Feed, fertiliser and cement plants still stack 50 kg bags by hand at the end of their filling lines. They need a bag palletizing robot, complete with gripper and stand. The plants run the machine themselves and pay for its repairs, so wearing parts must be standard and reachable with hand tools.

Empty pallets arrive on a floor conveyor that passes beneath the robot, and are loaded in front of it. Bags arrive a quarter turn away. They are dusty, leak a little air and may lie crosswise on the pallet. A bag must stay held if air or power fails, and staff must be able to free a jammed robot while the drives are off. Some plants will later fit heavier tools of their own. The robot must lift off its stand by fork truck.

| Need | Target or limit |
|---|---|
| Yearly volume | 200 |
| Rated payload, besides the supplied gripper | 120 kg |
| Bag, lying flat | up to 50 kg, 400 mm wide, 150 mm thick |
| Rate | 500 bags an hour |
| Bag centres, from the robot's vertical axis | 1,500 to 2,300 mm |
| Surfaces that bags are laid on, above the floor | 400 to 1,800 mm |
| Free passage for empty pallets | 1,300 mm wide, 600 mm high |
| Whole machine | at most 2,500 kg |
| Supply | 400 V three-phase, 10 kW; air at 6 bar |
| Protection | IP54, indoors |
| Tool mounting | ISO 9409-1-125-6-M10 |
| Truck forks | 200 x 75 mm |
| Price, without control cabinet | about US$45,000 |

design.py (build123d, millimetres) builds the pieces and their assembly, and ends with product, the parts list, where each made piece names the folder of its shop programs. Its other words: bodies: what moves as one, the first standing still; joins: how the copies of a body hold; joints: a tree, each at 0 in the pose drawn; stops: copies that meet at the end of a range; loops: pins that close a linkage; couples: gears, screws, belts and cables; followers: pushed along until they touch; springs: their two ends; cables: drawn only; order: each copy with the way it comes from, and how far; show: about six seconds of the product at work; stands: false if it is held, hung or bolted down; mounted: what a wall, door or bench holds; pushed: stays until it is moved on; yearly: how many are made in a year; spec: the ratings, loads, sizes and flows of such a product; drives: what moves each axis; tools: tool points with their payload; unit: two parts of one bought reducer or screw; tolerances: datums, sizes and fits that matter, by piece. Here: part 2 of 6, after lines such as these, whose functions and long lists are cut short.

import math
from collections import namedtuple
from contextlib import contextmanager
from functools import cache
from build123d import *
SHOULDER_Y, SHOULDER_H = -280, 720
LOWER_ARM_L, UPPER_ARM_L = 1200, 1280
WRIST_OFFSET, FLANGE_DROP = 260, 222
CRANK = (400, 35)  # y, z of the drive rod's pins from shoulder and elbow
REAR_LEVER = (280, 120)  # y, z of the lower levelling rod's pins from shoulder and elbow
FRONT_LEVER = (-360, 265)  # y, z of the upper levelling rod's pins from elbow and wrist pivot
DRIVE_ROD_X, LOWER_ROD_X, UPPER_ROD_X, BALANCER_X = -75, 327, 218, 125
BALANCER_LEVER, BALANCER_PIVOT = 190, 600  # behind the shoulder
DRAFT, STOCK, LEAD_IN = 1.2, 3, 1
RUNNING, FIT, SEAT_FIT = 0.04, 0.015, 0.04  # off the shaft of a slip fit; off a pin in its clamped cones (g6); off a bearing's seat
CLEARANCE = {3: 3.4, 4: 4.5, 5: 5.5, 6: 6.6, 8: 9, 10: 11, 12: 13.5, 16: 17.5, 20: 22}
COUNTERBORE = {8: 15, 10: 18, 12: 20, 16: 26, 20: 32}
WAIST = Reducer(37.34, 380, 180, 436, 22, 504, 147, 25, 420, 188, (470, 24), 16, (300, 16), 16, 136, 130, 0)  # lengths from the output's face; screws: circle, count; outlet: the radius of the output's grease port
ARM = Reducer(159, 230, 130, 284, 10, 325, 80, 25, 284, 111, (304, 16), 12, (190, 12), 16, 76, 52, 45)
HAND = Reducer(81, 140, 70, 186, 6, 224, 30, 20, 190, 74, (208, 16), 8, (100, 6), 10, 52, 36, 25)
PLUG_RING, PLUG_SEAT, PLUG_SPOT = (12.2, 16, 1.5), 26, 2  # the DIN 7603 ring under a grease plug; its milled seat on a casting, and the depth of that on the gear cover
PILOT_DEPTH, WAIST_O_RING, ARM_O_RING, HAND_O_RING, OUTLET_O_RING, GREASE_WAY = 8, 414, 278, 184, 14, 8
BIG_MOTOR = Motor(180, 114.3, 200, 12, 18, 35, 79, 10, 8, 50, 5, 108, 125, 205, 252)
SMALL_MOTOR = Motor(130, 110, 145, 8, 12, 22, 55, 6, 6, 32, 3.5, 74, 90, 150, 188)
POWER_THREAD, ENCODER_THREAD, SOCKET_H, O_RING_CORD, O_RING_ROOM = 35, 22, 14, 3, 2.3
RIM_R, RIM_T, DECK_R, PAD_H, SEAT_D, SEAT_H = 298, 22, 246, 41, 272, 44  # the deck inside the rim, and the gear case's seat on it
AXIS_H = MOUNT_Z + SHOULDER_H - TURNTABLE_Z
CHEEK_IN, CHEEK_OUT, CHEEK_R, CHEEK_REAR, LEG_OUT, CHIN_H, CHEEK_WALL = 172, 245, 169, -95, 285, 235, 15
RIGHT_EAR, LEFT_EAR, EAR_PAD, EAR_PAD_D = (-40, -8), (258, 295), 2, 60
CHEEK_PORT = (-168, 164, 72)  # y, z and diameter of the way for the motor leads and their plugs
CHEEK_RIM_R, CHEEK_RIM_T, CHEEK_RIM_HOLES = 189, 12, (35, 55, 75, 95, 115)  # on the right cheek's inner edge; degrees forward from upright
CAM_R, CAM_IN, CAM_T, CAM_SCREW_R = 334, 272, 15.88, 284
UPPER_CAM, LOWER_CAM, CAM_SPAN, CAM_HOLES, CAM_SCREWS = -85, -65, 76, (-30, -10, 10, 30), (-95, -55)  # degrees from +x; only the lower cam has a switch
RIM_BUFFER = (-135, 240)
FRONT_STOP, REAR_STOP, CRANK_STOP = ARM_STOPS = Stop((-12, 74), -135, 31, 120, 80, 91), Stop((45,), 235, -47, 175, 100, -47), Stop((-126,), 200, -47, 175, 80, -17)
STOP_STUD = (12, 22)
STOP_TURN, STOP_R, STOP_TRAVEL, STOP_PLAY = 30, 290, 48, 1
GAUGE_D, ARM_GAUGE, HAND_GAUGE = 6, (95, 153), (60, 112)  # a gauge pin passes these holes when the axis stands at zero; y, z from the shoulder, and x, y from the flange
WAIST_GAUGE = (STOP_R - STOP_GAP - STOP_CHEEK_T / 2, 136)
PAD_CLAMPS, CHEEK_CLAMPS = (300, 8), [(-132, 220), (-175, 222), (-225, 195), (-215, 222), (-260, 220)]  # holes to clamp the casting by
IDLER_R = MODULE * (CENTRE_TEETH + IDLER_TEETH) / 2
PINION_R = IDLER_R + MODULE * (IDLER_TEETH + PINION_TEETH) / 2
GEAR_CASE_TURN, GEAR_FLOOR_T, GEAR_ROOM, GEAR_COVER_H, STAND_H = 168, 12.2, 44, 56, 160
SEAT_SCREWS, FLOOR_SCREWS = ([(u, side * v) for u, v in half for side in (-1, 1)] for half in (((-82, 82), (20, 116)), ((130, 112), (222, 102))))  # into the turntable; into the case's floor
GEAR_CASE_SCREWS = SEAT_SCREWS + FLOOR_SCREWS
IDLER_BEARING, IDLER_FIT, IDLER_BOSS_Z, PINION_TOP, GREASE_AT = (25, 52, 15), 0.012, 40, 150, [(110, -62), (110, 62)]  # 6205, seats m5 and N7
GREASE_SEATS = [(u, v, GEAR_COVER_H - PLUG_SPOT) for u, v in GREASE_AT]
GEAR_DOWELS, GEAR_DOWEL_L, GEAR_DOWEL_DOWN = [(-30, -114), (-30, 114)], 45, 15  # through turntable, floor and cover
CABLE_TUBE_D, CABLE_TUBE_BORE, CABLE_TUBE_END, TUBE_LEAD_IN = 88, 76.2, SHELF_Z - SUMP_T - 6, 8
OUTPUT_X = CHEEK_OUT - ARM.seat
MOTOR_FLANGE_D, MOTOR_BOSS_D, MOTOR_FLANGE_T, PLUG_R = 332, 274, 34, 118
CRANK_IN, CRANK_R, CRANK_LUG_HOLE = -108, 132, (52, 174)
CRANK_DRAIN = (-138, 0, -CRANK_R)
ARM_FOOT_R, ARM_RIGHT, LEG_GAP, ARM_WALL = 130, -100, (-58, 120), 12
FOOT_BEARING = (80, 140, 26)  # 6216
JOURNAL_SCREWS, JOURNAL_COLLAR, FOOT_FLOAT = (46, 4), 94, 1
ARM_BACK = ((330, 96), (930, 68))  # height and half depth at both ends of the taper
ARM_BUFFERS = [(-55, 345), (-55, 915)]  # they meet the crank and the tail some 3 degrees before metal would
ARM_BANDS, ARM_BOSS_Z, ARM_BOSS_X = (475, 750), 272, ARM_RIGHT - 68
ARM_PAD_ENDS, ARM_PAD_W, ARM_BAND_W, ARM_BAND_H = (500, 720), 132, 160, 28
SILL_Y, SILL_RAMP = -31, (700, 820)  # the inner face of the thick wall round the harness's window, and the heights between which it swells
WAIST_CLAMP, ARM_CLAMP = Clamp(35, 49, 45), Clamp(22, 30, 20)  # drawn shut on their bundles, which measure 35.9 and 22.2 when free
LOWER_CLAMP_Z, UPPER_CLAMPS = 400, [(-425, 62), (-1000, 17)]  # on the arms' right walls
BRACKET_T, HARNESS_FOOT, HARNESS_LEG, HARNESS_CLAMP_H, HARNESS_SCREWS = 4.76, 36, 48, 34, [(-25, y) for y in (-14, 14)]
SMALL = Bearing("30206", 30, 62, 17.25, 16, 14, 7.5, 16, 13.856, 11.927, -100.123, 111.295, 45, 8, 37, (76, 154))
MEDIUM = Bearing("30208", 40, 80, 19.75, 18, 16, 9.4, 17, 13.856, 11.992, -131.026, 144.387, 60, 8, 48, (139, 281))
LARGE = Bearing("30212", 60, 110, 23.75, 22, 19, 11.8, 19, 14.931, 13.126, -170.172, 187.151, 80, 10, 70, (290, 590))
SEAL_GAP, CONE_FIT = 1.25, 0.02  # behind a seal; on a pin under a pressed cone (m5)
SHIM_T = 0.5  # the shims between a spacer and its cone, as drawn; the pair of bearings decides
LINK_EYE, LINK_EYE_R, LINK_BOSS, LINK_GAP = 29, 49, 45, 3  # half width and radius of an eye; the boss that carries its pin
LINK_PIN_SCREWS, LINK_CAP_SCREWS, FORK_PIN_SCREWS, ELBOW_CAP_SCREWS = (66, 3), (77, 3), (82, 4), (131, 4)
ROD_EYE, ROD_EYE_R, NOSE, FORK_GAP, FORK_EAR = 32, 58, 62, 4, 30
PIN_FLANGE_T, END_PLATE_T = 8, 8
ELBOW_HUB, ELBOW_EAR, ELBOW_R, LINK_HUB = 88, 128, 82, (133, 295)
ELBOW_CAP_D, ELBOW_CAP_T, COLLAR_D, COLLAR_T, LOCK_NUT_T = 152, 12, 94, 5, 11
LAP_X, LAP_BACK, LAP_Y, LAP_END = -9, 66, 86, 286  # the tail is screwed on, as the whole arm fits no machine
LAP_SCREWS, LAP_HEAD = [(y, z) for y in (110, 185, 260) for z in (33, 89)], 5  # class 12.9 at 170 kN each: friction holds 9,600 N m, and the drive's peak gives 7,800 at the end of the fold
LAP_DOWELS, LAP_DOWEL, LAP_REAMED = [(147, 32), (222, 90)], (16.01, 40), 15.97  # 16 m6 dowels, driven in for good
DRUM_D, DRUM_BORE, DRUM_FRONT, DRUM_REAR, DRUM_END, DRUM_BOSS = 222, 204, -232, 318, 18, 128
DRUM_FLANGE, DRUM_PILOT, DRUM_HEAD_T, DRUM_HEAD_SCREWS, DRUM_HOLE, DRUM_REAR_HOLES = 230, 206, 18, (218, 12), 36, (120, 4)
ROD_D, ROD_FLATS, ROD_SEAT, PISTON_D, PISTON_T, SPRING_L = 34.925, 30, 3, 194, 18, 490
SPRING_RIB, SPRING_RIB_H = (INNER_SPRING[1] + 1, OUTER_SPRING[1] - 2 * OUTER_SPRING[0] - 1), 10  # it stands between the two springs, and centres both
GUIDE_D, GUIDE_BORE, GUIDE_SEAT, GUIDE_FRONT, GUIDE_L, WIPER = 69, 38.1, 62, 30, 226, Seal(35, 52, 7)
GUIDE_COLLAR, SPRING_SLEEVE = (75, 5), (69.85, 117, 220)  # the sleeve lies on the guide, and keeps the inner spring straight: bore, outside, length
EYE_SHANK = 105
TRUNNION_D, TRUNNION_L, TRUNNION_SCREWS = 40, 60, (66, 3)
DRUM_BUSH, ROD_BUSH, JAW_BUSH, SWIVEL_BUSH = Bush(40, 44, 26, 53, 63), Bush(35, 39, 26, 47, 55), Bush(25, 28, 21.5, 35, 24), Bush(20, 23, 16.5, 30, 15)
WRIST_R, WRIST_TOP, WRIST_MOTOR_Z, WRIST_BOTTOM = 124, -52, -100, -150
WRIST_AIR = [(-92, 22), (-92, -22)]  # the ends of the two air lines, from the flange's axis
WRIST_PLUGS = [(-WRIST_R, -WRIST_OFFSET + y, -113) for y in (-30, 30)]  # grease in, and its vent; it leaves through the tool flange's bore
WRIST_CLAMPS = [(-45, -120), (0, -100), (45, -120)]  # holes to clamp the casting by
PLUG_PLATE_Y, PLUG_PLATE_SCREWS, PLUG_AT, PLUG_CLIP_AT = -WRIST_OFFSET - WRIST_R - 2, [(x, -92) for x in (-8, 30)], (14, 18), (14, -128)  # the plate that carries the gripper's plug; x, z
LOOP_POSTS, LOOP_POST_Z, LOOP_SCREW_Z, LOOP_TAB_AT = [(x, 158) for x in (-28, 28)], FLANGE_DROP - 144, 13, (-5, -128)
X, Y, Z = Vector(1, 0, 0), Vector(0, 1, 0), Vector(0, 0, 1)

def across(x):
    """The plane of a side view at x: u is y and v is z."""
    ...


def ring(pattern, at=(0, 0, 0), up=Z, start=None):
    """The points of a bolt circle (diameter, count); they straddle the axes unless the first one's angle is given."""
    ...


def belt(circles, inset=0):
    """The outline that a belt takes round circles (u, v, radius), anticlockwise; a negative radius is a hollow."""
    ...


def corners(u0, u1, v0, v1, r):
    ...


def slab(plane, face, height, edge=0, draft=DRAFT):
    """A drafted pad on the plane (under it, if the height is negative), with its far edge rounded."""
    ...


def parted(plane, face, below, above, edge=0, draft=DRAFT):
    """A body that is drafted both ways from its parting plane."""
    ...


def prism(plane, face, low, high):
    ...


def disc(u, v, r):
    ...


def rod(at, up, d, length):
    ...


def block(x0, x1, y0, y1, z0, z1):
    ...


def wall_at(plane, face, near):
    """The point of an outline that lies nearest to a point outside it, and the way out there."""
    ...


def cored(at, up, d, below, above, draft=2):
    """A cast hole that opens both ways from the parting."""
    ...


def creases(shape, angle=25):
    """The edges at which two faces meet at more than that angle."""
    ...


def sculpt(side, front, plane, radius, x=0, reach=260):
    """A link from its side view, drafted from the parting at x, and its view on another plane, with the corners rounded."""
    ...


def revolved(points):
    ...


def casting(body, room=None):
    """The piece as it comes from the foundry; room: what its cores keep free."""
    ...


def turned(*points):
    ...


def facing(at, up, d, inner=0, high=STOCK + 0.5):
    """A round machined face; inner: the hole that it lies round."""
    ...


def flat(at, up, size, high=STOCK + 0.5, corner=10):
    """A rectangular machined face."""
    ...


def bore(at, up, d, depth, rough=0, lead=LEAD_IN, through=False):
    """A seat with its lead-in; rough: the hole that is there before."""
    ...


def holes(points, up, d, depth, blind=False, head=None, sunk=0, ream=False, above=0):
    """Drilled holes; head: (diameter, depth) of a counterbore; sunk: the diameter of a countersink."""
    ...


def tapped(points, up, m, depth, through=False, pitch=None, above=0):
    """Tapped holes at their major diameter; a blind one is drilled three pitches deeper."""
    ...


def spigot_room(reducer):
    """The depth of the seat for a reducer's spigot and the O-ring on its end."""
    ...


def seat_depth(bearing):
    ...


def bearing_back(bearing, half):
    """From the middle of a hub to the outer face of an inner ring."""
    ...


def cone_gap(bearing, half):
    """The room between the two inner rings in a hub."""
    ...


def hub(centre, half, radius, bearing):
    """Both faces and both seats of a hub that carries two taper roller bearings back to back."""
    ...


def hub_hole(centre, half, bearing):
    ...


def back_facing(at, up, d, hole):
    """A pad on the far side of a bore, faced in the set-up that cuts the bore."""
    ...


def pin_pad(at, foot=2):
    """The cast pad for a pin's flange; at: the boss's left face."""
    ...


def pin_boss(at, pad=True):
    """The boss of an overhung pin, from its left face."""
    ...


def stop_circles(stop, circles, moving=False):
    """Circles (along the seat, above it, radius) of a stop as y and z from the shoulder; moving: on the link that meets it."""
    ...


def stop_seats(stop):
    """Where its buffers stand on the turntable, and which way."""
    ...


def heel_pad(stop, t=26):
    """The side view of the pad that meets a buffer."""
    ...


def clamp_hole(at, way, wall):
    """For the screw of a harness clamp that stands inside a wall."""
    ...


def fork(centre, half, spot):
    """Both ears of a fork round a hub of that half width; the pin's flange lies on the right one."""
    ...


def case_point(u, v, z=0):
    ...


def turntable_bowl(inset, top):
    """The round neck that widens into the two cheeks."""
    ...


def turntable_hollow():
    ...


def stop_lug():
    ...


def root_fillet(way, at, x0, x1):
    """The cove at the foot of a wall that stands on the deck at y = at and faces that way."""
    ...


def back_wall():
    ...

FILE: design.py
@cache
def turntable_casting():
    axis, pivot = (SHOULDER_Y, AXIS_H), (SHOULDER_Y + BALANCER_PIVOT, AXIS_H)
    lug = (SHOULDER_Y + REAR_LEVER[0], AXIS_H + REAR_LEVER[1])
    cheek = belt([(*axis, CHEEK_R), (-397, 284, 20), (CHEEK_REAR - 21, 262, 20)])
    right = belt([(225, 30, 15), (400, 258, 16), (430, 330, -42), (*pivot, 66), (222, 312, -30), (175, 262, 15), (175, 30, 15)])
    left = belt([(-95, 16, 12), (66, 16, 14), (318, 250, 66), (*pivot, 70), (215, 605, -90), (*lug, LINK_EYE_R), (-90, 420, -70), (-110, 250, 20)])
    with BuildPart() as table:
        add(revolved([(0, -STOCK), (WAIST.output + 10, -STOCK), (WAIST.output + 16, 0), (2 * RIM_R, 0, 2), (2 * RIM_R, RIM_T, 2), (2 * DECK_R + 16, RIM_T), (2 * DECK_R, PAD_H), (SEAT_D + 4, PAD_H),
                      (SEAT_D - 4, SEAT_H + STOCK), (0, SEAT_H + STOCK)]))
        add(turntable_bowl(0, 275) - turntable_hollow())
        for side in (1, -1):
            add(slab(across(side * CHEEK_IN), cheek, side * (CHEEK_OUT + STOCK - CHEEK_IN), 3))
            add(slab(across(side * CHEEK_IN), Pos(*axis) * belt([(*ARM_GAUGE, 13), (60, 140, 14), (105, 110, 14)]), side * 24, 2))  # ear for the gauge pin
            add(slab(across(side * (CHEEK_OUT - 4)), belt(corners(-345, CHEEK_REAR - 1, 241, 261, 8)), side * (RIM_R - CHEEK_OUT + 4), 2))  # ledge, level with the rim
            add(rod((side * (CHEEK_OUT + STOCK), *axis), X * side, 2 * CHEEK_R + 2, 60), mode=Mode.SUBTRACT)
            add(slab(across(side * (CHEEK_IN + CHEEK_WALL + 1)), belt([(-128, 100, 14), (-128, 226, 14), (-318, 226, 14)]), side * 110, 0, -2), mode=Mode.SUBTRACT)
            add(root_fillet(1, CHEEK_REAR, *sorted((side * CHEEK_IN, side * 232))))
        add(slab(across(-CHEEK_IN), disc(*axis, CHEEK_RIM_R), -CHEEK_RIM_T, 2))
        for side in (1, -1):
            add(rod((side * (CHEEK_IN - 1), *axis), X * side, ARM.spigot - 2 * STOCK, 80), mode=Mode.SUBTRACT)
            add(rod((side * (CHEEK_IN - 1), *CHEEK_PORT[:2]), X * side, CHEEK_PORT[2], 80), mode=Mode.SUBTRACT)
        add(slab(across(RIGHT_EAR[1]), right, RIGHT_EAR[0] - RIGHT_EAR[1] - STOCK, 4))
        add(slab(across(RIGHT_EAR[1] - 12), belt([(196, 76, 10), (345, 246, 10), (196, 246, 10)]), -30, 0, -3), mode=Mode.SUBTRACT)
        add(slab(across(RIGHT_EAR[1] - 1), disc(412, 252, 20), RIGHT_EAR[0] - RIGHT_EAR[1] - 6, 4))  # boss
        add(root_fillet(-1, 160, RIGHT_EAR[0], RIGHT_EAR[1]))
        add([back_wall(), slab(across(LEFT_EAR[0]), left, LEFT_EAR[1] - LEFT_EAR[0] + STOCK, 4)])
        add(prism(Plane.XY, belt(corners(200, LEFT_EAR[0] + 8, CHEEK_REAR - 10, 66, 8)), RIM_T - 1, PAD_H))  # the deck runs on to the left ear
        add([slab(across(LEFT_EAR[0] + 1), disc(*lug, LINK_EYE_R - 2), LEFT_EAR[1] - LINK_BOSS - LEFT_EAR[0] + 1, 2), pin_pad((LEFT_EAR[1], *lug), 3)])
        add([slab(across(x - side), disc(*pivot, EAR_PAD_D / 2), side * (1 + EAR_PAD + STOCK)) for x, side in ((RIGHT_EAR[1], 1), (LEFT_EAR[0], -1))])
        add(slab(across(LEFT_EAR[1] - 14), belt([(-50, 110, 20), (40, 110, 20), (285, 305, 30), (190, 440, 25), (85, 425, 25), (-50, 215, 20)]), -30, 0, -3), mode=Mode.SUBTRACT)
        add(rod((LEFT_EAR[1] - LINK_BOSS - STOCK - 1, *lug), X, SMALL.seal - 8, 60), mode=Mode.SUBTRACT)
        add(Rot(0, 0, STOP_TURN + 180) * stop_lug())
        add(block(-400, 400, -500, 500, AXIS_H + CHEEK_R - 2, 700), mode=Mode.SUBTRACT)  # three flats to stand on while the underside is milled
        add(rod((0, 0, -5), Z, WAIST.pilot - 2 * STOCK, 60), mode=Mode.SUBTRACT)
    return table.part


def cam_points(z, angles):
    return [Vector(CAM_SCREW_R, 0, z).rotate(Axis.Z, a) for a in angles]


def make_turntable():
    with BuildPart() as table:
        casting(turntable_casting())
        facing((0, 0, 0), -Z, WAIST.output + 20, WAIST.pilot - 10)
        bore((0, 0, 0), -Z, WAIST.pilot, SEAT_H + STOCK, WAIST.pilot - 2 * STOCK, through=True)
        facing((0, 0, SEAT_H), Z, SEAT_D + 2, WAIST.pilot)
        tapped(ring(WAIST.output_screws), -Z, WAIST.output_m, 28)
        tapped([case_point(u, v, SEAT_H) for u, v in SEAT_SCREWS], Z, 10, 24)
        holes([case_point(u, v) for u, v in GEAR_DOWELS], -Z, 10, SEAT_H + STOCK, ream=True)
        holes(ring(PAD_CLAMPS, start=0), -Z, 9, PAD_H)
        holes(cam_points(0, CAM_SCREWS), -Z, CLEARANCE[8], RIM_T)
        holes([Vector(WAIST_GAUGE).rotate(Axis.Z, STOP_TURN)], -Z, GAUGE_D, RIM_T, ream=True)
        tapped([(*RIM_BUFFER, RIM_T)], Z, 10, RIM_T, through=True)
        for stop in ARM_STOPS:
            tapped(*stop_seats(stop), STOP_STUD[0], STOP_STUD[1] + 3)
        for side in (X, -X):
            face = side * CHEEK_OUT + (0, SHOULDER_Y, AXIS_H)
            facing(face, side, 2 * CHEEK_R + 2, ARM.spigot - 10)
            bore(face, side, ARM.spigot, CHEEK_OUT - CHEEK_IN, ARM.spigot - 2 * STOCK, through=True)
            tapped(ring(ARM.case_screws, face, side), side, 12, 28)
            holes(ring(ARM.case_screws, face, side), side, 10.3, CHEEK_OUT - CHEEK_IN)
            holes([side * (CHEEK_IN + CHEEK_WALL + 1) + (0, y, z) for y, z in CHEEK_CLAMPS], side, 9, CHEEK_WALL + 1)
            holes([side * (CHEEK_IN + 24) + (0, SHOULDER_Y + ARM_GAUGE[0], AXIS_H + ARM_GAUGE[1])], side, GAUGE_D, 24, ream=True)
        holes([Z.rotate(Axis.X, angle) * (CHEEK_RIM_R - 10) + (-CHEEK_IN - CHEEK_RIM_T, SHOULDER_Y, AXIS_H) for angle in CHEEK_RIM_HOLES], -X, CLEARANCE[6], CHEEK_RIM_T)
        for x, side, thick in ((RIGHT_EAR[0], -X, RIGHT_EAR[1] - RIGHT_EAR[0]), (LEFT_EAR[1], X, LEFT_EAR[1] - LEFT_EAR[0])):
            face = (x, SHOULDER_Y + BALANCER_PIVOT, AXIS_H)
            facing(face, side, 96)
            bore(face, side, TRUNNION_D, thick + EAR_PAD + STOCK, through=True)
            back_facing(Vector(face) - side * (thick + EAR_PAD), side, EAR_PAD_D + 4, TRUNNION_D)
            tapped(ring(TRUNNION_SCREWS, face, side, 90), side, 6, 14)
        pin_boss((LEFT_EAR[1], SHOULDER_Y + REAR_LEVER[0], AXIS_H + REAR_LEVER[1]))
    return table.part


def gear_case_plan(inset=0):
    return belt([(0, 0, 112), (IDLER_R, 0, 107), (PINION_R, 0, 55), (IDLER_R, 0, 107)], inset)


@cache
def gear_cover_casting():
    floor = Plane.XY.offset(-STOCK)
    half = BIG_MOTOR.side / 2
    with BuildPart() as cover:
        add(slab(floor, gear_case_plan(), GEAR_COVER_H + STOCK, 6))
        add([slab(floor, disc(u, v, 14), 33) for u, v in GEAR_CASE_SCREWS + GEAR_DOWELS])
        add(slab(Plane.XY.offset(GEAR_COVER_H - 1), disc(0, 0, 88), 4))
        add(Pos(PINION_R, 0) * revolved([(0, 40), (100, 40), (100, 104), (150, STAND_H - 20), (0, STAND_H - 20)]))
        add(prism(Plane.XY, belt(corners(PINION_R - half, PINION_R + half, -half, half, 16)), STAND_H - 21, STAND_H + STOCK))
        add(parted(Plane.XZ, belt([(205, 50, 4), (250, 50, 4), (250, 136, 4), (215, 136, 4)]), 10, 10))  # rib, in the joint of the jacket's cores
        add([parted(across(PINION_R - 20), belt([(side * 30, 52, 4), (side * 52, 52, 4), (side * (half - 8), STAND_H - 20, 4), (side * 30, STAND_H - 20, 4)][::side]), 7, 7, 2) for side in (1, -1)])  # gussets
        add(slab(floor, gear_case_plan(13), GEAR_ROOM + STOCK, 6, 2), mode=Mode.SUBTRACT)
        add(slab(Plane.XY.offset(GEAR_ROOM + 1), disc(IDLER_R, 0, 22), -7))
        add(Pos(PINION_R, 0) * revolved([(0, 30), (74, 30), (74, 108), (108, STAND_H - 18), (108, STAND_H + 5), (0, STAND_H + 5)]), mode=Mode.SUBTRACT)
        add(slab(Plane.XY.offset(30), disc(0, 0, CABLE_TUBE_D / 2 - 2), 40, 0, 2), mode=Mode.SUBTRACT)
    return cover.part


def motor_seat(at, up, motor, rough, depth, thread, through=False):
    bore(at, up, motor.spigot + 8, O_RING_ROOM, rough, lead=0)
    bore(Vector(at) - Vector(up) * O_RING_ROOM, up, motor.spigot, depth - O_RING_ROOM, rough, lead=0.5)
    tapped(ring((motor.circle, 4), at, up), up, motor.screw, thread, through)


def make_gear_cover():
    with BuildPart() as cover:
        casting(gear_cover_casting())
        flat((110, 0, 0), -Z, (520, 300))
        facing((IDLER_R, 0, IDLER_BOSS_Z), -Z, 50, high=3)
        holes([(IDLER_R, 0, IDLER_BOSS_Z)], -Z, IDLER_BEARING[0], 10, blind=True, ream=True)
        holes([(u, v, 0) for u, v in GEAR_DOWELS], -Z, 10, 21, blind=True, ream=True)
        flat((PINION_R, 0, STAND_H), Z, (210, 210))
        motor_seat((PINION_R, 0, STAND_H), Z, BIG_MOTOR, 108, 8, 21, through=True)
        facing((0, 0, GEAR_COVER_H + 1), Z, 182, 76)
        bore((0, 0, GEAR_COVER_H + 1), Z, CABLE_TUBE_D, GEAR_COVER_H + 1 - GEAR_ROOM, 80, through=True)
        holes([(u, v, 30) for u, v in GEAR_CASE_SCREWS], Z, CLEARANCE[10], 30, head=(COUNTERBORE[10], 2), above=GEAR_COVER_H - 29)
        tapped([(y, x - WAIST_CLAMP.stand, GEAR_COVER_H + 1) for x, y in HARNESS_SCREWS], Z, 6, GEAR_COVER_H + 1 - GEAR_ROOM, through=True)
        for at in GREASE_SEATS:
            facing(at, Z, PLUG_SEAT)
        tapped(GREASE_SEATS, Z, 12, GEAR_COVER_H - PLUG_SPOT - GEAR_ROOM, through=True, pitch=1.5)
    return cover.part


def arm_half_depth(z):
    (z0, d0), (z1, d1) = ARM_BACK
    return d0 + (d1 - d0) * (z - z0) / (z1 - z0)


def lower_arm_side(inset):
    (z0, d0), (z1, d1) = ARM_BACK
    back = [(d0 + 300, z0 - 20, -300), (d1 + 300, z1 + 14, -300)]
    return belt([(0, 0, ARM_FOOT_R), *back, (0, LOWER_ARM_L, ELBOW_R), *[(-u, v, r) for u, v, r in back[::-1]]], inset)


def lower_arm_front(inset):
    left, ear = OUTPUT_X + STOCK, ELBOW_EAR + STOCK
    return belt([(left - 40, -200, 40), (left - 150, 140, 150), (108 + 300, 400, -300), (92 + 80, 945, -80), (ear - 60, 1045, 60), (ear - 40, 1400, 40),
                 (40 - ear, 1400, 40), (60 - ear, 1045, 60), (-92 - 80, 945, -80), (ARM_RIGHT - STOCK + 100, 330, 100), (ARM_RIGHT - STOCK + 40, -200, 40)], inset)


def lower_arm_hollow():
    return belt([(LEG_GAP[1] - 32, 100, 30), (94 + 300, 390, -300), (48, 1060, 30), (-48, 1060, 30), (-88 + 60, 330, 60), (LEG_GAP[0] + 32, 100, 30)])


def lower_clamp_seat():
    """Its place on the inside of the wall, the way out, and the wall's thickness."""
    at, way = wall_at(Plane.XZ, lower_arm_hollow(), (-120, LOWER_CLAMP_Z))
    return at, way, lower_arm_front(0).outer_wire().distance_to((at.X, at.Z))


def lower_arm_pads(ends, sunk=0, inset=0):
    """The pad on the back and the band at each end of it; sunk into the arm, and drawn in from their edges."""
    raised = lambda heights, under, r, w, edge: parted(across(0), belt([(arm_half_depth(z) - under - sunk, z, r) for z in heights]), w / 2 - inset, w / 2 - inset, edge)
    half = (ARM_BAND_H - inset) / 2
    return [raised(ends, 14, 20, ARM_PAD_W, 4), *[raised((z - half, z + half), 6, 13, ARM_BAND_W, 3) for z in ARM_BANDS]]


def window_sill():
    """The front wall is thick round the window, where the twist of the open fork passes into the closed arm."""
    (low, high), r = SILL_RAMP, 60
    return belt([(ARM_WALL - arm_half_depth(low) - r, low, r), (SILL_Y - r, high, r), (SILL_Y - r, LOWER_ARM_L, r)])


@cache
def lower_arm_room():
    """The hollow, the gap between the legs and the gap between the ears."""
    gap = ELBOW_HUB + FORK_GAP
    with BuildPart() as room:
        add(prism(across(0), lower_arm_side(ARM_WALL + 2) - window_sill(), -200, 200))
        add(prism(Plane.XZ, lower_arm_hollow(), -300, 300), mode=Mode.INTERSECT)
        fillet(creases(room.part), 8)
        add(lower_arm_pads(ARM_BANDS, ARM_WALL + 2, ARM_WALL))  # the core follows the pad and its bands, so that the back wall stays even
        add(prism(Plane.XZ, belt(corners(*LEG_GAP, -190, 125, 36)), -170, 170))
        add(prism(Plane.XZ, belt(corners(-gap, gap, 1035, 1340, 26)), -170, 170))
        add(prism(Plane.XZ, belt([(32, 872, 16), (46, 1060, 16), (-46, 1060, 16), (-32, 872, 16)]), 0, 170))  # the window for the harness
        add(rod((ARM_RIGHT - 10, 0, 0), X, FOOT_BEARING[1] - 14, 60))
        add(rod((LEG_GAP[1] - 10, 0, 0), X, ARM.pilot - 2 * STOCK, 70))
        add(rod((-ELBOW_EAR - 10, 0, LOWER_ARM_L), X, LARGE.seal - 8, 2 * ELBOW_EAR + 20))
    return room.part


BALANCER_BOSS = BALANCER_X - LINK_EYE - LINK_GAP


@cache
def lower_arm_body():
    with BuildPart() as arm:
        add(sculpt(lower_arm_side(-1), lower_arm_front(0), Plane.XZ, 11))
        add(slab(across(ARM_RIGHT + 12), belt([(0, ARM_BOSS_Z, 36), (-18, 228, 16), (18, 228, 16)]), ARM_BOSS_X - ARM_RIGHT - 12, 5))  # boss above the crank
        add(lower_arm_pads(ARM_PAD_ENDS))
    return arm.part


@cache
def lower_arm_casting():
    """The balancer's lever grows out of the left leg, and runs up into the back wall; its heel meets the rear buffer."""
    pad = heel_pad(REAR_STOP, 24)
    web = belt([*pad[:2], (BALANCER_LEVER, 0, LINK_EYE_R + 4), (102, 206, 12), (90, 200, 8), (84, -54, 20)])
    bridge = belt([(104, 0, 22), (97, 140, 12), (88, 140, 8), (86, -52, 18)])
    lintel = belt([*stop_circles(FRONT_STOP, [(-26, FRONT_STOP.size + 5, 5), (42, FRONT_STOP.size + 5, 5), (36, FRONT_STOP.size + 26, 10)], True), (-103, 165, 5)])  # it meets the front buffers
    with BuildPart() as arm:
        add(lower_arm_body())
        add(lower_arm_room() - prism(across(0), lintel, -200, 200), mode=Mode.SUBTRACT)
        add([prism(across(0), web, BALANCER_BOSS - LINK_BOSS + 2, BALANCER_BOSS - 1), prism(across(0), bridge, BALANCER_BOSS - 2, LEG_GAP[1] + 6)])
        add([prism(across(0), belt(pad), 2 * REAR_STOP.xs[0] - BALANCER_BOSS, BALANCER_BOSS - 1), pin_pad((BALANCER_BOSS, BALANCER_LEVER, 0), 3)])
        add(slab(across(BALANCER_BOSS - 2), disc(BALANCER_LEVER, 0, LINK_EYE_R), STOCK + 2))
        add(rod((0, BALANCER_LEVER, 0), X, SMALL.seal - 8, 120), mode=Mode.SUBTRACT)
    return arm.part


def arm_back(x, z):
    """A point on the lower arm's back, and the way out from it."""
    edge = lower_arm_side(-1).edges().filter_by(GeomType.LINE).group_by(SortBy.LENGTH)[-1].sort_by(Axis.X)[-1]
    a, b = sorted((across(0).from_local_coords(edge @ end) for end in (0, 1)), key=lambda p: p.Z)
    normal = ((b - a).normalized().cross(X) + X * math.copysign(math.tan(math.radians(DRAFT)), x)).normalized()
    return Vector(x, a.Y - (normal.X * x + normal.Z * (z - a.Z)) / normal.Y, z), normal


def make_lower_arm():
    with BuildPart() as arm:
        casting(lower_arm_casting())
        facing((OUTPUT_X, 0, 0), X, 2 * ARM_FOOT_R + 8, ARM.pilot - 10)
        bore((OUTPUT_X, 0, 0), X, ARM.pilot, PILOT_DEPTH, ARM.pilot - 2 * STOCK)
        tapped(ring(ARM.output_screws, (OUTPUT_X, 0, 0), X), X, ARM.output_m, 28)
        pin_boss((BALANCER_BOSS, BALANCER_LEVER, 0))
        facing((ARM_RIGHT, 0, 0), -X, 180, FOOT_BEARING[1] - 16)
        bore((ARM_RIGHT, 0, 0), -X, FOOT_BEARING[1] - SEAT_FIT, FOOT_BEARING[2], FOOT_BEARING[1] - 14)
        holes([(OUTPUT_X + STOCK, *ARM_GAUGE)], X, GAUGE_D, 28, blind=True, ream=True)
        for side in (X, -X):
            face = side * ELBOW_EAR + Z * LOWER_ARM_L
            facing(face, side, 2 * ELBOW_R + 8, LARGE.seal - 10)
            bore(face, side, LARGE.seal, ELBOW_EAR - ELBOW_HUB - FORK_GAP, LARGE.seal - 8, through=True)
        tapped(ring(ELBOW_CAP_SCREWS, (-ELBOW_EAR, 0, LOWER_ARM_L), X), -X, 8, 18)
        tapped([(ARM_BOSS_X, 0, ARM_BOSS_Z)], -X, 8, 16)
        clamp_hole(*lower_clamp_seat())
        tapped([arm_back(x, z)[0] for x, z in ARM_BUFFERS], arm_back(*ARM_BUFFERS[0])[1], 10, 17, through=True)
    return arm.part


def fork_gap():
    gap = ROD_EYE + FORK_GAP
    with BuildPart() as room:
        add(prism(Plane.XY, belt(corners(DRIVE_ROD_X - gap, DRIVE_ROD_X + gap, FORK_THROAT, 520, 10)), -90, 150))
        add(rod((DRIVE_ROD_X - 80, *CRANK), X, MEDIUM.seal - 8, 160))
    return room.part


FORK_THROAT, CRANK_PARTING, TAIL_PARTING, TAIL_SIDE = CRANK[0] - 78, -126, -48, -62
FORK_OUTER = ROD_EYE + FORK_GAP + FORK_EAR


def crank_side():
    return belt([(0, 0, CRANK_R), (255, -262, -215), (*CRANK, ROD_EYE_R - 2), (275, 272, -208)])


@cache
def crank_body():
    plan = belt([(-OUTPUT_X - STOCK + 20, -200, 20), (CRANK_IN + STOCK - 20, -200, 20), (CRANK_IN + STOCK - 40, 135, 40), (CRANK_IN + 26, 256, -28), (DRIVE_ROD_X + FORK_OUTER + STOCK - 25, 318, 25), (DRIVE_ROD_X + FORK_OUTER + STOCK - 20, 520, 20),
                 (DRIVE_ROD_X - FORK_OUTER - STOCK + 20, 520, 20), (DRIVE_ROD_X - FORK_OUTER - STOCK - 200, 290, -200), (-OUTPUT_X - STOCK + 100, 150, 100)])
    lug = belt([(*ARM_GAUGE, 17), (*CRANK_LUG_HOLE, 18), (20, 108, 16), (112, 70, 16)])
    pad = heel_pad(CRANK_STOP)
    heel = belt([*pad[:2], (170, -40, 20), (30, -100, 20)], 2)
    with BuildPart() as crank:
        add([sculpt(crank_side(), plan, Plane.XY, 6, x=CRANK_PARTING, reach=140), slab(across(CRANK_PARTING), lug, -OUTPUT_X - CRANK_PARTING, 3)])
        add([parted(across(CRANK_PARTING), heel, 24, 14, 3), parted(across(CRANK_PARTING), belt(pad), OUTPUT_X + CRANK_PARTING, OUTPUT_X + CRANK_PARTING, 3)])
    return crank.part

def make_crank():
    with BuildPart() as crank:
        casting(crank_body(), fork_gap())
        facing((-OUTPUT_X, 0, 0), -X, 2 * CRANK_R + 8)
        bore((-OUTPUT_X, 0, 0), -X, ARM.pilot, PILOT_DEPTH)
        facing((CRANK_IN, 0, 0), X, 2 * CRANK_R + 8)
        bore((CRANK_IN, 0, 0), X, FOOT_BEARING[0], PILOT_DEPTH)
        tapped(ring(ARM.output_screws, (-OUTPUT_X, 0, 0), X), -X, ARM.output_m, 28)
        holes(ring(ARM.output_screws, (-OUTPUT_X, 0, 0), X)[::3], -X, 14, OUTPUT_X + CRANK_IN)  # four go through, to clamp the casting by
        holes([(-OUTPUT_X, *ARM_GAUGE)], -X, GAUGE_D, 20, blind=True, ream=True)
        holes([(-OUTPUT_X, *CRANK_LUG_HOLE)], -X, 12, OUTPUT_X + CRANK_PARTING)
        tapped(ring(JOURNAL_SCREWS, (CRANK_IN - PILOT_DEPTH, 0, 0), X), X, 10, 22)
        outlet = Vector(PILOT_DEPTH - OUTPUT_X, 0, -ARM.outlet)  # the reducer's old grease leaves through the hub
        holes([outlet], -X, 10, CRANK_DRAIN[0] - outlet.X + 5, blind=True, head=(OUTLET_O_RING + 2 * O_RING_CORD, O_RING_ROOM - 1))
        holes([CRANK_DRAIN], -Z, GREASE_WAY, CRANK_R - ARM.outlet, blind=True)
        tapped([CRANK_DRAIN], -Z, 12, 14, pitch=1.5)
        fork((DRIVE_ROD_X, *CRANK), ROD_EYE, 2 * ROD_EYE_R + 6)
    return crank.part


def upper_arm_side(inset):
    nose = -UPPER_ARM_L
    return belt([(0, 0, ELBOW_R + 3), (44, 78, 40), (-70, 70, 80), (nose + 150, 1060, -1000), (nose, 0, 56), (-430, -990, -1000), (-250, -215, -215)], inset)


def upper_arm_plan(inset):
    hub_x, nose = ELBOW_HUB + STOCK, NOSE + STOCK
    right = [(nose - 40, -1400, 40), (nose + 500, -1100, -500), (72 + 300, -370, -300), (hub_x - 200, -120, 200), (hub_x - 40, 200, 40)]
    return belt(right + [(-u, v, r) for u, v, r in right[::-1]], inset)


UPPER_ARM_WALL, ARM_ENTRY, ARM_EXIT, NOSE_SCREW = 9, -175, -1085, (-1177, 30)


def upper_clamp_seats():
    seats = [(*wall_at(Plane.XY, upper_arm_plan(UPPER_ARM_WALL), (-90, y)), z) for y, z in UPPER_CLAMPS]
    return [(at + Z * z, way, UPPER_ARM_WALL) for at, way, z in seats]


@cache
def upper_arm_room():
    with BuildPart() as room:
        add(prism(across(0), upper_arm_side(UPPER_ARM_WALL + 1), -150, 150))
        add(prism(Plane.XY, upper_arm_plan(UPPER_ARM_WALL), -200, 300), mode=Mode.INTERSECT)
        add(prism(across(0), belt([(-108, -200, 20), (-14, 0, -74), (34, 84, 20), (34, 300, 20), (98 - UPPER_ARM_L, 300, 20), (98 - UPPER_ARM_L, -200, 20)]), -150, 150), mode=Mode.INTERSECT)
        add(prism(Plane.XY, belt(corners(-36, 36, ARM_ENTRY - 60, ARM_ENTRY + 60, 30)), -110, 40))  # the harness comes in
        add(prism(Plane.XY, belt(corners(-32, 32, -480, -370, 30)), -60, 40))  # hand hole
        add(prism(Plane.XY, belt(corners(-28, 28, ARM_EXIT - 50, ARM_EXIT + 50, 26)), 10, 130))  # the harness leaves
    return room.part


@cache
def upper_arm_body():
    stub = belt(corners(40, LAP_END, 8, 114, 24))
    with BuildPart() as arm:
        add(sculpt(upper_arm_side(0), upper_arm_plan(0), Plane.XY, 9))
        add(prism(across(0), belt([(-152, 30, 14), (-152, 116, 14), (-396, 62, 14), (-396, 44, 14)]), -ELBOW_HUB, ELBOW_HUB) & prism(Plane.XY, upper_arm_plan(-3), -100, 200))  # side pads
        add([parted(across(0), belt(circles), 16, 16, 3) for circles in ([(-590, 104, 8), (-640, 100, 8)], [(-800, -21, 12), (-774, -11, 5), (-826, -15, 5)])])  # boss and lug
        add(parted(across(0), stub, STOCK - LAP_X, LAP_BACK, 3))
        add([hub_hole((0, 0, 0), ELBOW_HUB, LARGE), hub_hole((0, -UPPER_ARM_L, 0), NOSE, MEDIUM)], mode=Mode.SUBTRACT)
    return arm.part


def make_upper_arm():
    with BuildPart() as arm:
        casting(upper_arm_body(), upper_arm_room())
        hub((0, 0, 0), ELBOW_HUB, 128, LARGE)
        hub((0, -UPPER_ARM_L, 0), NOSE, 64, MEDIUM)
        flat((LAP_X, LAP_Y + 110, 61), -X, (220, 140))
        holes([(LAP_BACK, y, z) for y, z in LAP_SCREWS], X, CLEARANCE[20], LAP_BACK - LAP_X, head=(COUNTERBORE[20], LAP_HEAD))
        holes([(LAP_X, y, z) for y, z in LAP_DOWELS], -X, LAP_REAMED, LAP_BACK - LAP_X, ream=True)
        tapped([(-NOSE - STOCK, *NOSE_SCREW)], -X, 8, UPPER_ARM_WALL, through=True)
        for seat in upper_clamp_seats():
            clamp_hole(*seat)
    return arm.part


@cache
def tail_body():
    side = belt([(LAP_Y + 26, 33, 24), (*CRANK, ROD_EYE_R - 2), (240, 58, 58), (LAP_Y + 26, 90, 24)])
    right, left = DRIVE_ROD_X - FORK_OUTER - STOCK, DRIVE_ROD_X + FORK_OUTER + STOCK
    plan = belt([(left - 20, 20, 20), (left - 20, 520, 20), (right + 20, 520, 20), (right + 60, 325, 60), (TAIL_SIDE - 60, 205, -60), (TAIL_SIDE + 20, 20, 20)])
    return sculpt(side, plan, Plane.XY, 6, x=TAIL_PARTING, reach=140)


def tail_room():
    """The fork's core runs on between the two rows of screws, where the tail is thickest."""
    return fork_gap() + prism(Plane.XY, belt([(-54, 248, 10), (-55, 330, 12), (-98, 330, 12)]), 48, 74)


def make_tail():
    with BuildPart() as tail:
        casting(tail_body(), tail_room())
        flat((LAP_X, 270, 48), X, (400, 160))
        tapped([(LAP_X, y, z) for y, z in LAP_SCREWS], X, 20, 34)
        holes([(LAP_X, y, z) for y, z in LAP_DOWELS], X, LAP_REAMED, LAP_DOWEL[1] / 2 + 2, blind=True, ream=True)
        fork((DRIVE_ROD_X, *CRANK), ROD_EYE, 2 * ROD_EYE_R + 6)
    return tail.part


def rod_casting(shank, sides, length, eye, eye_r, bearing):
    """A link rod along z, parted in the middle of its eyes; sides: how far its shank stands to the right and to the left."""
    with BuildPart() as link:
        add(parted(across(0), shank, *sides, 6))
        for z in (0, length):
            add(parted(across(0), disc(0, z, eye_r), eye + STOCK, eye + STOCK, 4))
            add(hub_hole((0, 0, z), eye, bearing), mode=Mode.SUBTRACT)
    return link.part


DRIVE_ROD_BOW, DRIVE_ROD_SIDES, DRIVE_ROD_KNEE = 212, (31, 21), 300


def drive_rod_side():
    bow, knee, low, high = DRIVE_ROD_BOW, DRIVE_ROD_KNEE, 250, 925
    return belt([(0, 0, 44), (bow - 38, low + 15, 90), (bow - 46, high - 15, 90), (0, LOWER_ARM_L, 42), (bow - 46 - knee, high - 105, -knee), (bow - 52 - knee, low + 120, -knee)])


@cache
def drive_rod_casting():
    return rod_casting(drive_rod_side(), DRIVE_ROD_SIDES, LOWER_ARM_L, ROD_EYE, ROD_EYE_R, MEDIUM)


def make_drive_rod():
    with BuildPart() as link:
        casting(drive_rod_casting())
        for z in (0, LOWER_ARM_L):
            hub((0, 0, z), ROD_EYE, ROD_EYE_R, MEDIUM)
    return link.part


LINK_HALF = 19


@cache
def levelling_rod_casting(side_view, length):
    return rod_casting(side_view(), (LINK_HALF, LINK_HALF), length, LINK_EYE, LINK_EYE_R, SMALL)


def levelling_rod(side_view, length, cap_sides):
    with BuildPart() as link:
        casting(levelling_rod_casting(side_view, length))
        for z, side in zip((0, length), cap_sides):
            hub((0, 0, z), LINK_EYE, LINK_EYE_R, SMALL)
            tapped(ring(LINK_CAP_SCREWS, side * LINK_EYE + Z * z, side, 90), side, 6, 12)
    return link.part


LOWER_ROD_DEPTH, UPPER_ROD_DEPTH, LOWER_ROD_OFFSET = 56, 62, 78  # its eyes are offset, so that the lower rod clears the shoulder's motor when the arm is driven into its stop


def lower_rod_side():
    back, front = LOWER_ROD_OFFSET + LOWER_ROD_DEPTH / 2, LOWER_ROD_OFFSET - LOWER_ROD_DEPTH / 2
    return belt([(0, 0, 40), *[(back - 110, z, 110) for z in (100, LOWER_ARM_L - 100)], (0, LOWER_ARM_L, 40), *[(front - 80, z, -80) for z in (LOWER_ARM_L - 135, 135)]])


def upper_rod_side():
    flank = lambda side: [(side * (UPPER_ROD_DEPTH / 2 + 200), z, -200) for z in (130, UPPER_ARM_L - 130)[::side]]
    return belt([(0, 0, 40), *flank(1), (0, UPPER_ARM_L, 40), *flank(-1)])


def make_lower_rod():
    return levelling_rod(lower_rod_side, LOWER_ARM_L, (X, X))


def make_upper_rod():
    return levelling_rod(upper_rod_side, UPPER_ARM_L, (-X, X))


LINK_PARTING = LINK_HUB[1] - LINK_BOSS / 2
LINK_WINDOW = [(12, 112, 16), (130, 124, 10), (-150, 186, 10)]


@cache
def elbow_link_casting():
    plane, half = across(LINK_PARTING), LINK_BOSS / 2 + STOCK
    with BuildPart() as link:
        add(parted(plane, belt([(0, 0, 66), (*REAR_LEVER, 40), (*FRONT_LEVER, 40)]), 13, 13, 5))
        for way in (1, -1):
            add(slab(plane, belt(LINK_WINDOW), 15 * way, 0, -3), mode=Mode.SUBTRACT)
        add(parted(plane, disc(0, 0, 79), LINK_PARTING - LINK_HUB[0] + STOCK, half, 5))
        add(cored((LINK_PARTING, 0, 0), X, LARGE.od - 20, LINK_PARTING - LINK_HUB[0] + STOCK + 1, half + 1), mode=Mode.SUBTRACT)
        for y, z in (REAR_LEVER, FRONT_LEVER):
            add(parted(plane, disc(y, z, LINK_EYE_R), half, half, 4))
            add(cored((LINK_PARTING, y, z), X, SMALL.seal - 8, half + 1, half + 1), mode=Mode.SUBTRACT)
    return link.part


def make_elbow_link():
    with BuildPart() as link:
        casting(elbow_link_casting())
        for x, side in zip(LINK_HUB, (-X, X)):
            facing((x, 0, 0), side, 164, LARGE.od - 20)
            bore((x, 0, 0), side, LARGE.od - SEAT_FIT, seat_depth(LARGE), LARGE.od - 20)
        tapped(ring(ELBOW_CAP_SCREWS, (LINK_HUB[1], 0, 0), X), X, 8, 18)
        for lever in (REAR_LEVER, FRONT_LEVER):
            facing((LINK_HUB[1] - LINK_BOSS, *lever), -X, 2 * LINK_EYE_R + 12, SMALL.seal - 8)
            pin_boss((LINK_HUB[1], *lever), pad=False)
    return link.part


HORN_X = UPPER_ROD_X - LINK_EYE - LINK_GAP
WRIST_AXIS, WRIST_SHELF = Vector(0, -WRIST_OFFSET, 0), 164


def horn_pocket():
    return slab(across(110), belt([(-306, -40, 16), (-286, -106, 16), (-186, -106, 16), (-172, -40, 16)]), 90, 0, -2)


@cache
def wrist_casting():
    ear_in, ear_out = NOSE + FORK_GAP, NOSE + FORK_GAP + FORK_EAR + STOCK
    ear = belt([(0, 0, 57), (-130, 70, -88), (-215, -85, 30), (-215, -118, 28), (-95, -116, 30)])
    horn_side = belt([(*FRONT_LEVER, LINK_EYE_R), (-352, 70, 20), (-290, -112, 32), (-190, -112, 32), (-165, -40, 30), (-100, 230, -160)])
    horn_front = belt([(95, -200, 20), (HORN_X + STOCK - 120, 60, 120), (HORN_X + STOCK - 15, 380, 15), (HORN_X - LINK_BOSS + 17, 380, 15), (HORN_X - LINK_BOSS - 148, 130, -150), (92, -40, 18)])
    with BuildPart() as wrist:
        add(Pos(WRIST_AXIS) * revolved([(0, WRIST_BOTTOM - STOCK), (2 * WRIST_R - 14, WRIST_BOTTOM - STOCK), (2 * WRIST_R - 14, -132), (2 * WRIST_R, -124), (2 * WRIST_R, -82), (2 * WRIST_R - 30, WRIST_TOP, 4), (0, WRIST_TOP)]))
        add([slab(across(side * ear_in), ear, side * (ear_out - ear_in), 6) for side in (1, -1)])
        add(prism(across(0), belt([(-92, -128, 16), (-170, -128, 16)]), -ear_in - 1, ear_in + 1))  # the bridge under the arm's nose
        add(prism(Plane.XY, belt(corners(-20, 42, PLUG_PLATE_Y, PLUG_PLATE_Y + 20, 3)), -112, -82))  # pad for the plug's plate
        add(slab(across(20 - WRIST_R), belt(corners(-WRIST_OFFSET - 46, -WRIST_OFFSET + 46, -129, -68, 14)), -20 - STOCK, 3))  # boss for the grease plugs
        add([sculpt(horn_side, horn_front, Plane.XZ, 6, x=125, reach=100), pin_pad((HORN_X, *FRONT_LEVER), 3)])
        for pocket in ([(-362, 196, 9), (-338, 90, 9)], [(-328, 200, 10), (-296, 92, 14)], [(-296, 192, 7), (-252, 96, 10)]):
            add(slab(across(HORN_X - 18), belt(pocket), -60, 0, -2), mode=Mode.SUBTRACT)
        add(horn_pocket(), mode=Mode.SUBTRACT)
        add(slab(across(150), belt([(-185, 10, 14), (-236, 50, 14), (-322, 50, 14), (-312, 10, 14)]), 50, 0, -2), mode=Mode.SUBTRACT)
        add(prism(Plane(WRIST_AXIS), belt(corners(-76, 76, -76, 76, 14)), WRIST_MOTOR_Z + STOCK, 110), mode=Mode.SUBTRACT)
        add([rod(WRIST_AXIS + Z * -160, Z, HAND.spigot - 2 * STOCK, 33), rod(WRIST_AXIS + Z * -160, Z, WRIST_SHELF, 37)], mode=Mode.SUBTRACT)
        add(rod(WRIST_AXIS + Z * -160, Z, SMALL_MOTOR.spigot - 2 * STOCK, 80), mode=Mode.SUBTRACT)
        add([rod((-110, 0, 0), X, MEDIUM.seal - 8, 220), rod((120, *FRONT_LEVER), X, SMALL.seal - 8, 90)], mode=Mode.SUBTRACT)
    return wrist.part


def make_wrist():
    with BuildPart() as wrist:
        casting(wrist_casting())
        fork((0, 0, 0), NOSE, 120)
        pin_boss((HORN_X, *FRONT_LEVER))
        bottom, top = WRIST_AXIS + Z * WRIST_BOTTOM, WRIST_AXIS + Z * WRIST_MOTOR_Z
        facing(bottom, -Z, 2 * WRIST_R - 8, HAND.spigot - 10)
        bore(bottom, -Z, HAND.spigot, spigot_room(HAND), WRIST_SHELF)
        tapped(ring(HAND.case_screws, bottom, Z), -Z, 8, 18)
        flat(top, Z, (140, 140), corner=12)
        motor_seat(top, Z, SMALL_MOTOR, SMALL_MOTOR.spigot - 2 * STOCK, 8, 15)
        tapped([WRIST_AXIS + (x, y, WRIST_TOP) for x, y in WRIST_AIR], Z, 12, 12, pitch=1.5)
        holes([(x, y, -144) for x, y in WRIST_CLAMPS], -Z, 6.6, 32)
        holes([WRIST_AXIS + (*HAND_GAUGE, -144)], -Z, GAUGE_D, 14, blind=True, ream=True)
        tapped([WRIST_AXIS + (x, y, LOOP_POST_Z - FLANGE_DROP) for x, y in LOOP_POSTS], -Z, 6, 18)
        tapped([(x, PLUG_PLATE_Y, z) for x, z in PLUG_PLATE_SCREWS], -Y, 6, 14)
        for at in WRIST_PLUGS:
            facing(at, -X, PLUG_SEAT)
        holes(WRIST_PLUGS, -X, GREASE_WAY, 87)
        tapped(WRIST_PLUGS, -X, 12, 15, pitch=1.5)
    return wrist.part


def drum_room():
    end = DRUM_REAR - DRUM_END
    return revolved([(0, DRUM_FRONT - 60), (DRUM_BORE - 4, DRUM_FRONT - 60), (DRUM_BORE - 4, DRUM_FRONT + 9), (DRUM_BORE, DRUM_FRONT + 12), (DRUM_BORE, end, 4), (DRUM_HOLE, end), (DRUM_HOLE, DRUM_REAR + 50), (0, DRUM_REAR + 50)])


@cache
def drum_body():
    """Along z, about its trunnions, which lie along x."""
    with BuildPart() as drum:
        add(revolved([(0, DRUM_FRONT - STOCK), (DRUM_FLANGE - 2, DRUM_FRONT - STOCK), (DRUM_FLANGE, DRUM_FRONT + 2), (DRUM_FLANGE, DRUM_FRONT + 26), (DRUM_D, DRUM_FRONT + 38), (DRUM_D, DRUM_REAR - 8), (DRUM_HOLE + 12, DRUM_REAR), (0, DRUM_REAR)]))
        fillet(drum.edges().filter_by(GeomType.CIRCLE).sort_by(Axis.Z)[-2], 20)
        add(parted(across(0), disc(0, 0, 42), DRUM_BOSS + STOCK, DRUM_BOSS + STOCK, 3))
    return drum.part


def make_drum():
    with BuildPart() as drum:
        casting(drum_body(), drum_room())
        facing((0, 0, DRUM_FRONT), -Z, DRUM_FLANGE + 6, DRUM_BORE - 8)
        bore((0, 0, DRUM_FRONT), -Z, DRUM_PILOT, 14, DRUM_BORE - 4)
        tapped(ring(DRUM_HEAD_SCREWS, (0, 0, DRUM_FRONT), Z), -Z, 6, 15)
        tapped(ring(DRUM_REAR_HOLES, (0, 0, DRUM_REAR - 3), Z), Z, 6, 9)  # for the lifting tackle
        for side in (X, -X):
            facing(side * DRUM_BOSS, side, 90)
            bore(side * DRUM_BOSS, side, DRUM_BUSH.od, DRUM_BOSS - 98, through=True)
    return drum.part


@cache
def balancer_eye_casting():
    with BuildPart() as eye:
        add(parted(across(0), disc(0, 0, LINK_EYE_R), LINK_EYE + STOCK, LINK_EYE + STOCK, 4))
        add(parted(across(0), belt(corners(-26, 26, 20, EYE_SHANK + STOCK, 4)), 24, 24, 3))
        add(hub_hole((0, 0, 0), LINK_EYE, SMALL), mode=Mode.SUBTRACT)
    return eye.part


def make_balancer_eye():
    with BuildPart() as eye:
        casting(balancer_eye_casting())
        hub((0, 0, 0), LINK_EYE, LINK_EYE_R, SMALL)
        tapped(ring(LINK_CAP_SCREWS, X * LINK_EYE, X, 90), X, 6, 12)
        flat((0, 0, EYE_SHANK), Z, (70, 70))
        tapped([(0, 0, EYE_SHANK)], Z, 20, 38)
    return eye.part


# ================================================================ turned pieces, along z


def pin_flange(d, t=PIN_FLANGE_T, boss=0):
    return [*([(0, -t - 2), (boss, -t - 2, 1), (boss, -t)] if boss else [(0, -t)]), (d, -t, 1.5), (d, 0)]


def flange_screws(pattern, t=PIN_FLANGE_T, m=6):
    holes(ring(pattern, (0, 0, -t), Z, 90 if pattern[1] == 3 else None), -Z, CLEARANCE[m], t, sunk=2.24 * m)


def make_motor_flange():
    """The motor's face is z = 0."""
    motor, t, recess = BIG_MOTOR, MOTOR_FLANGE_T, spigot_room(ARM)
    with BuildPart() as flange:
        turned((motor.spigot + 8, 0), (MOTOR_BOSS_D, 0, 1), (MOTOR_BOSS_D, -3), (MOTOR_FLANGE_D, -3, 2), (MOTOR_FLANGE_D, -t, 1), (ARM.spigot + RUNNING, -t, LEAD_IN), (ARM.spigot + RUNNING, recess - t),
               (motor.spigot, recess - t), (motor.spigot, -O_RING_ROOM, 0.5), (motor.spigot + 8, -O_RING_ROOM))
        holes(ring(ARM.case_screws), Z, CLEARANCE[ARM.case_m], t, head=(COUNTERBORE[ARM.case_m], 13))
        tapped(ring((motor.circle, 4)), Z, motor.screw, 15)  # blind, as the grease lies behind
        tapped([(x, 0, 0) for x in (-PLUG_R, PLUG_R)], Z, 12, t - recess, through=True, pitch=1.5)  # grease in, and its vent; it leaves on the output's side
    return flange.part


JOURNAL_L = ARM_RIGHT + FOOT_BEARING[2] + FOOT_FLOAT - CRANK_IN + PILOT_DEPTH


def make_crank_journal():
    """The bearing floats on it, as the two reducers set the width."""
    d = FOOT_BEARING[0] - RUNNING
    with BuildPart() as journal:
        turned(*pin_flange(JOURNAL_COLLAR), (d, 0), (d, JOURNAL_L, LEAD_IN), (0, JOURNAL_L))
        holes(ring(JOURNAL_SCREWS, (0, 0, -PIN_FLANGE_T)), -Z, CLEARANCE[10], JOURNAL_L + PIN_FLANGE_T)
    return journal.part


LINK_SPAN = 2 * bearing_back(SMALL, LINK_EYE)
LINK_SHOULDER = LINK_BOSS + LINK_GAP + LINK_EYE - LINK_SPAN / 2


def cone_seats(bearing, shoulder, end):
    """The cone at the shoulder is pressed, over its own width only; the other one slides up to the spacer."""
    tight, free = bearing.bore + CONE_FIT, bearing.bore - FIT
    return [(tight, shoulder), (tight, shoulder + bearing.b), (free, shoulder + bearing.b + 1), (free, end, LEAD_IN), (0, end)]


def make_link_pin():
    end = LINK_SHOULDER + LINK_SPAN - 0.3  # short of the ring, so that the end plate's screw clamps both cones and their spacer against the shoulder
    with BuildPart() as pin:
        turned(*pin_flange(88), (SMALL.seal - RUNNING, 0), (SMALL.seal - RUNNING, LINK_SHOULDER, 1.5), *cone_seats(SMALL, LINK_SHOULDER, end))
        flange_screws(LINK_PIN_SCREWS)
        tapped([(0, 0, end)], Z, 10, 22)
    return pin.part


def make_end_plate():
    with BuildPart() as end:
        turned((CLEARANCE[10], 0), (40, 0, 0.5), (40, END_PLATE_T, 1), (22.4, END_PLATE_T), (CLEARANCE[10], END_PLATE_T - 5.7))
    return end.part


def make_link_cap():
    with BuildPart() as cap:
        turned(*pin_flange(92), (SMALL.od - 0.1, 0), (SMALL.od - 0.1, 4, LEAD_IN), (48, 4), (48, 0), (0, 0))
        flange_screws(LINK_CAP_SCREWS)
    return cap.part


SLEEVE_L = FORK_EAR + FORK_GAP + MEDIUM.seal_w + SEAL_GAP
SLEEVE_POCKET, SLEEVE_SEAT = 26, MEDIUM.bore + 0.03


def fork_pin(half, boss=0):
    span = 2 * bearing_back(MEDIUM, half)
    end = SLEEVE_L + span + SLEEVE_POCKET - 1  # short of the sleeve's floor, so that the screw clamps sleeve, cones and spacer
    with BuildPart() as pin:
        turned(*pin_flange(104, boss=boss), (MEDIUM.seal - RUNNING, 0), (MEDIUM.seal - RUNNING, SLEEVE_L, 1.5), *cone_seats(MEDIUM, SLEEVE_L, end))
        flange_screws(FORK_PIN_SCREWS)
        tapped([(0, 0, end)], Z, 10, 22)
    return pin.part


def make_rod_pin():
    return fork_pin(ROD_EYE)


def make_wrist_pin():
    return fork_pin(NOSE, 62)


def make_pin_sleeve():
    with BuildPart() as sleeve:
        turned((SLEEVE_SEAT, 0, LEAD_IN), (MEDIUM.seal - RUNNING, 0, 1.5), (MEDIUM.seal - RUNNING, SLEEVE_L, 1), (22.4, SLEEVE_L), (CLEARANCE[10], SLEEVE_L - 5.7),
               (CLEARANCE[10], SLEEVE_POCKET), (SLEEVE_SEAT, SLEEVE_POCKET))
    return sleeve.part


ARM_RING_X = bearing_back(LARGE, ELBOW_HUB)
LINK_HUB_X, LINK_HUB_HALF = sum(LINK_HUB) / 2, (LINK_HUB[1] - LINK_HUB[0]) / 2
LINK_RING_XS = [LINK_HUB_X + side * bearing_back(LARGE, LINK_HUB_HALF) for side in (-1, 1)]
ELBOW_THREAD = (ELBOW_EAR + LINK_RING_XS[1] - 1, ELBOW_EAR + LINK_RING_XS[1] + LOCK_NUT_T + 3)  # M60 x 2, for a KM12 nut


SPACERS = {"Link spacer": (SMALL, LINK_EYE), "Rod spacer": (MEDIUM, ROD_EYE), "Wrist spacer": (MEDIUM, NOSE), "Arm spacer": (LARGE, ELBOW_HUB), "Elbow link spacer": (LARGE, LINK_HUB_HALF)}


def make_cone_spacer(bearing, half):
    """Shims make it up to the measured pair, for 0.02 to 0.05 of preload; the screw or nut is then tightened in full against them."""
    length = cone_gap(bearing, half) - SHIM_T
    with BuildPart() as spacer:
        turned((bearing.bore + 0.2, 0, 0.5), (bearing.spacer, 0, 0.3), (bearing.spacer, length, 0.3), (bearing.bore + 0.2, length, 0.5))
    return spacer.part


def make_elbow_shaft():
    shoulder, (start, end), d = ELBOW_EAR - ARM_RING_X, ELBOW_THREAD, LARGE.bore
    with BuildPart() as shaft:
        turned((0, -COLLAR_T), (COLLAR_D - 0.2, -COLLAR_T, 0.5), (COLLAR_D - 0.2, 0), (LARGE.seal + 0.06, 0), (LARGE.seal + 0.06, 30), (LARGE.seal - RUNNING, 31), (LARGE.seal - RUNNING, shoulder, 1.5), (d - FIT, shoulder), (d - FIT, start - 4),
               (d - 3, start - 4), (d - 3, start), (d, start), (d, end, 1.5), (0, end))
    return shaft.part


def make_elbow_sleeve():
    length = LINK_RING_XS[0] - ARM_RING_X
    with BuildPart() as sleeve:
        turned((LARGE.bore + 0.06, 0, LEAD_IN), (LARGE.seal - RUNNING, 0, 1.5), (LARGE.seal - RUNNING, length, 1.5), (LARGE.bore + 0.06, length, LEAD_IN))
    return sleeve.part


def make_elbow_cap():
    with BuildPart() as cap:
        turned((0, -ELBOW_CAP_T), (ELBOW_CAP_D, -ELBOW_CAP_T, 3), (ELBOW_CAP_D, 0), (COLLAR_D, 0, LEAD_IN), (COLLAR_D, -COLLAR_T), (0, -COLLAR_T))
        flange_screws(ELBOW_CAP_SCREWS, ELBOW_CAP_T, 8)
    return cap.part


def make_trunnion_pin():
    with BuildPart() as pin:
        turned(*pin_flange(84), (TRUNNION_D - RUNNING, 0), (TRUNNION_D - RUNNING, TRUNNION_L, 1.5), (0, TRUNNION_L))
        flange_screws(TRUNNION_SCREWS)
    return pin.part


def spring_rib(way):
    """From the outside inward, on the face z = 0."""
    inner, outer = SPRING_RIB
    return [(outer, 0), (outer, way * SPRING_RIB_H, 1), (inner, way * SPRING_RIB_H, 1), (inner, 0)]


def make_piston():
    with BuildPart() as piston:
        turned((CLEARANCE[20], ROD_SEAT), (ROD_D + 0.05, ROD_SEAT), (ROD_D + 0.05, 0, LEAD_IN), *spring_rib(-1)[::-1], (PISTON_D, 0, 1), (PISTON_D, PISTON_T, 1), (CLEARANCE[20], PISTON_T))
    return piston.part


def make_drum_head():
    """The springs stand on z = 0."""
    pilot, t = DRUM_PILOT - 0.2, PILOT_DEPTH + DRUM_HEAD_T
    with BuildPart() as head:
        turned((GUIDE_SEAT, 0, LEAD_IN), (GUIDE_SEAT, -t, 0.5), (DRUM_FLANGE, -t, 1), (DRUM_FLANGE, -PILOT_DEPTH), (pilot, -PILOT_DEPTH), (pilot, 0, LEAD_IN), *spring_rib(1))
        holes(ring(DRUM_HEAD_SCREWS, Z * -t), -Z, CLEARANCE[6], DRUM_HEAD_T)
    return head.part


GUIDE_BUSH_Z = WIPER.seal_w + 3 - GUIDE_FRONT


def make_rod_guide():
    """Pressed into the drum's head up to z = 0, it carries the rod in two bushes."""
    seat, deep, (collar, wide) = GUIDE_SEAT + 0.05, ROD_BUSH.length, GUIDE_COLLAR
    with BuildPart() as guide:
        turned((WIPER.od, -GUIDE_FRONT, 0.5), (seat, -GUIDE_FRONT, LEAD_IN), (seat, 0), (GUIDE_D, 0), (GUIDE_D, GUIDE_L - wide), (collar, GUIDE_L - wide), (collar, GUIDE_L, 1), (ROD_BUSH.od, GUIDE_L, 0.5),
               (ROD_BUSH.od, GUIDE_L - deep), (GUIDE_BORE, GUIDE_L - deep), (GUIDE_BORE, GUIDE_BUSH_Z + deep), (ROD_BUSH.od, GUIDE_BUSH_Z + deep), (ROD_BUSH.od, GUIDE_BUSH_Z, 0.5), (WIPER.od, GUIDE_BUSH_Z))
    return guide.part
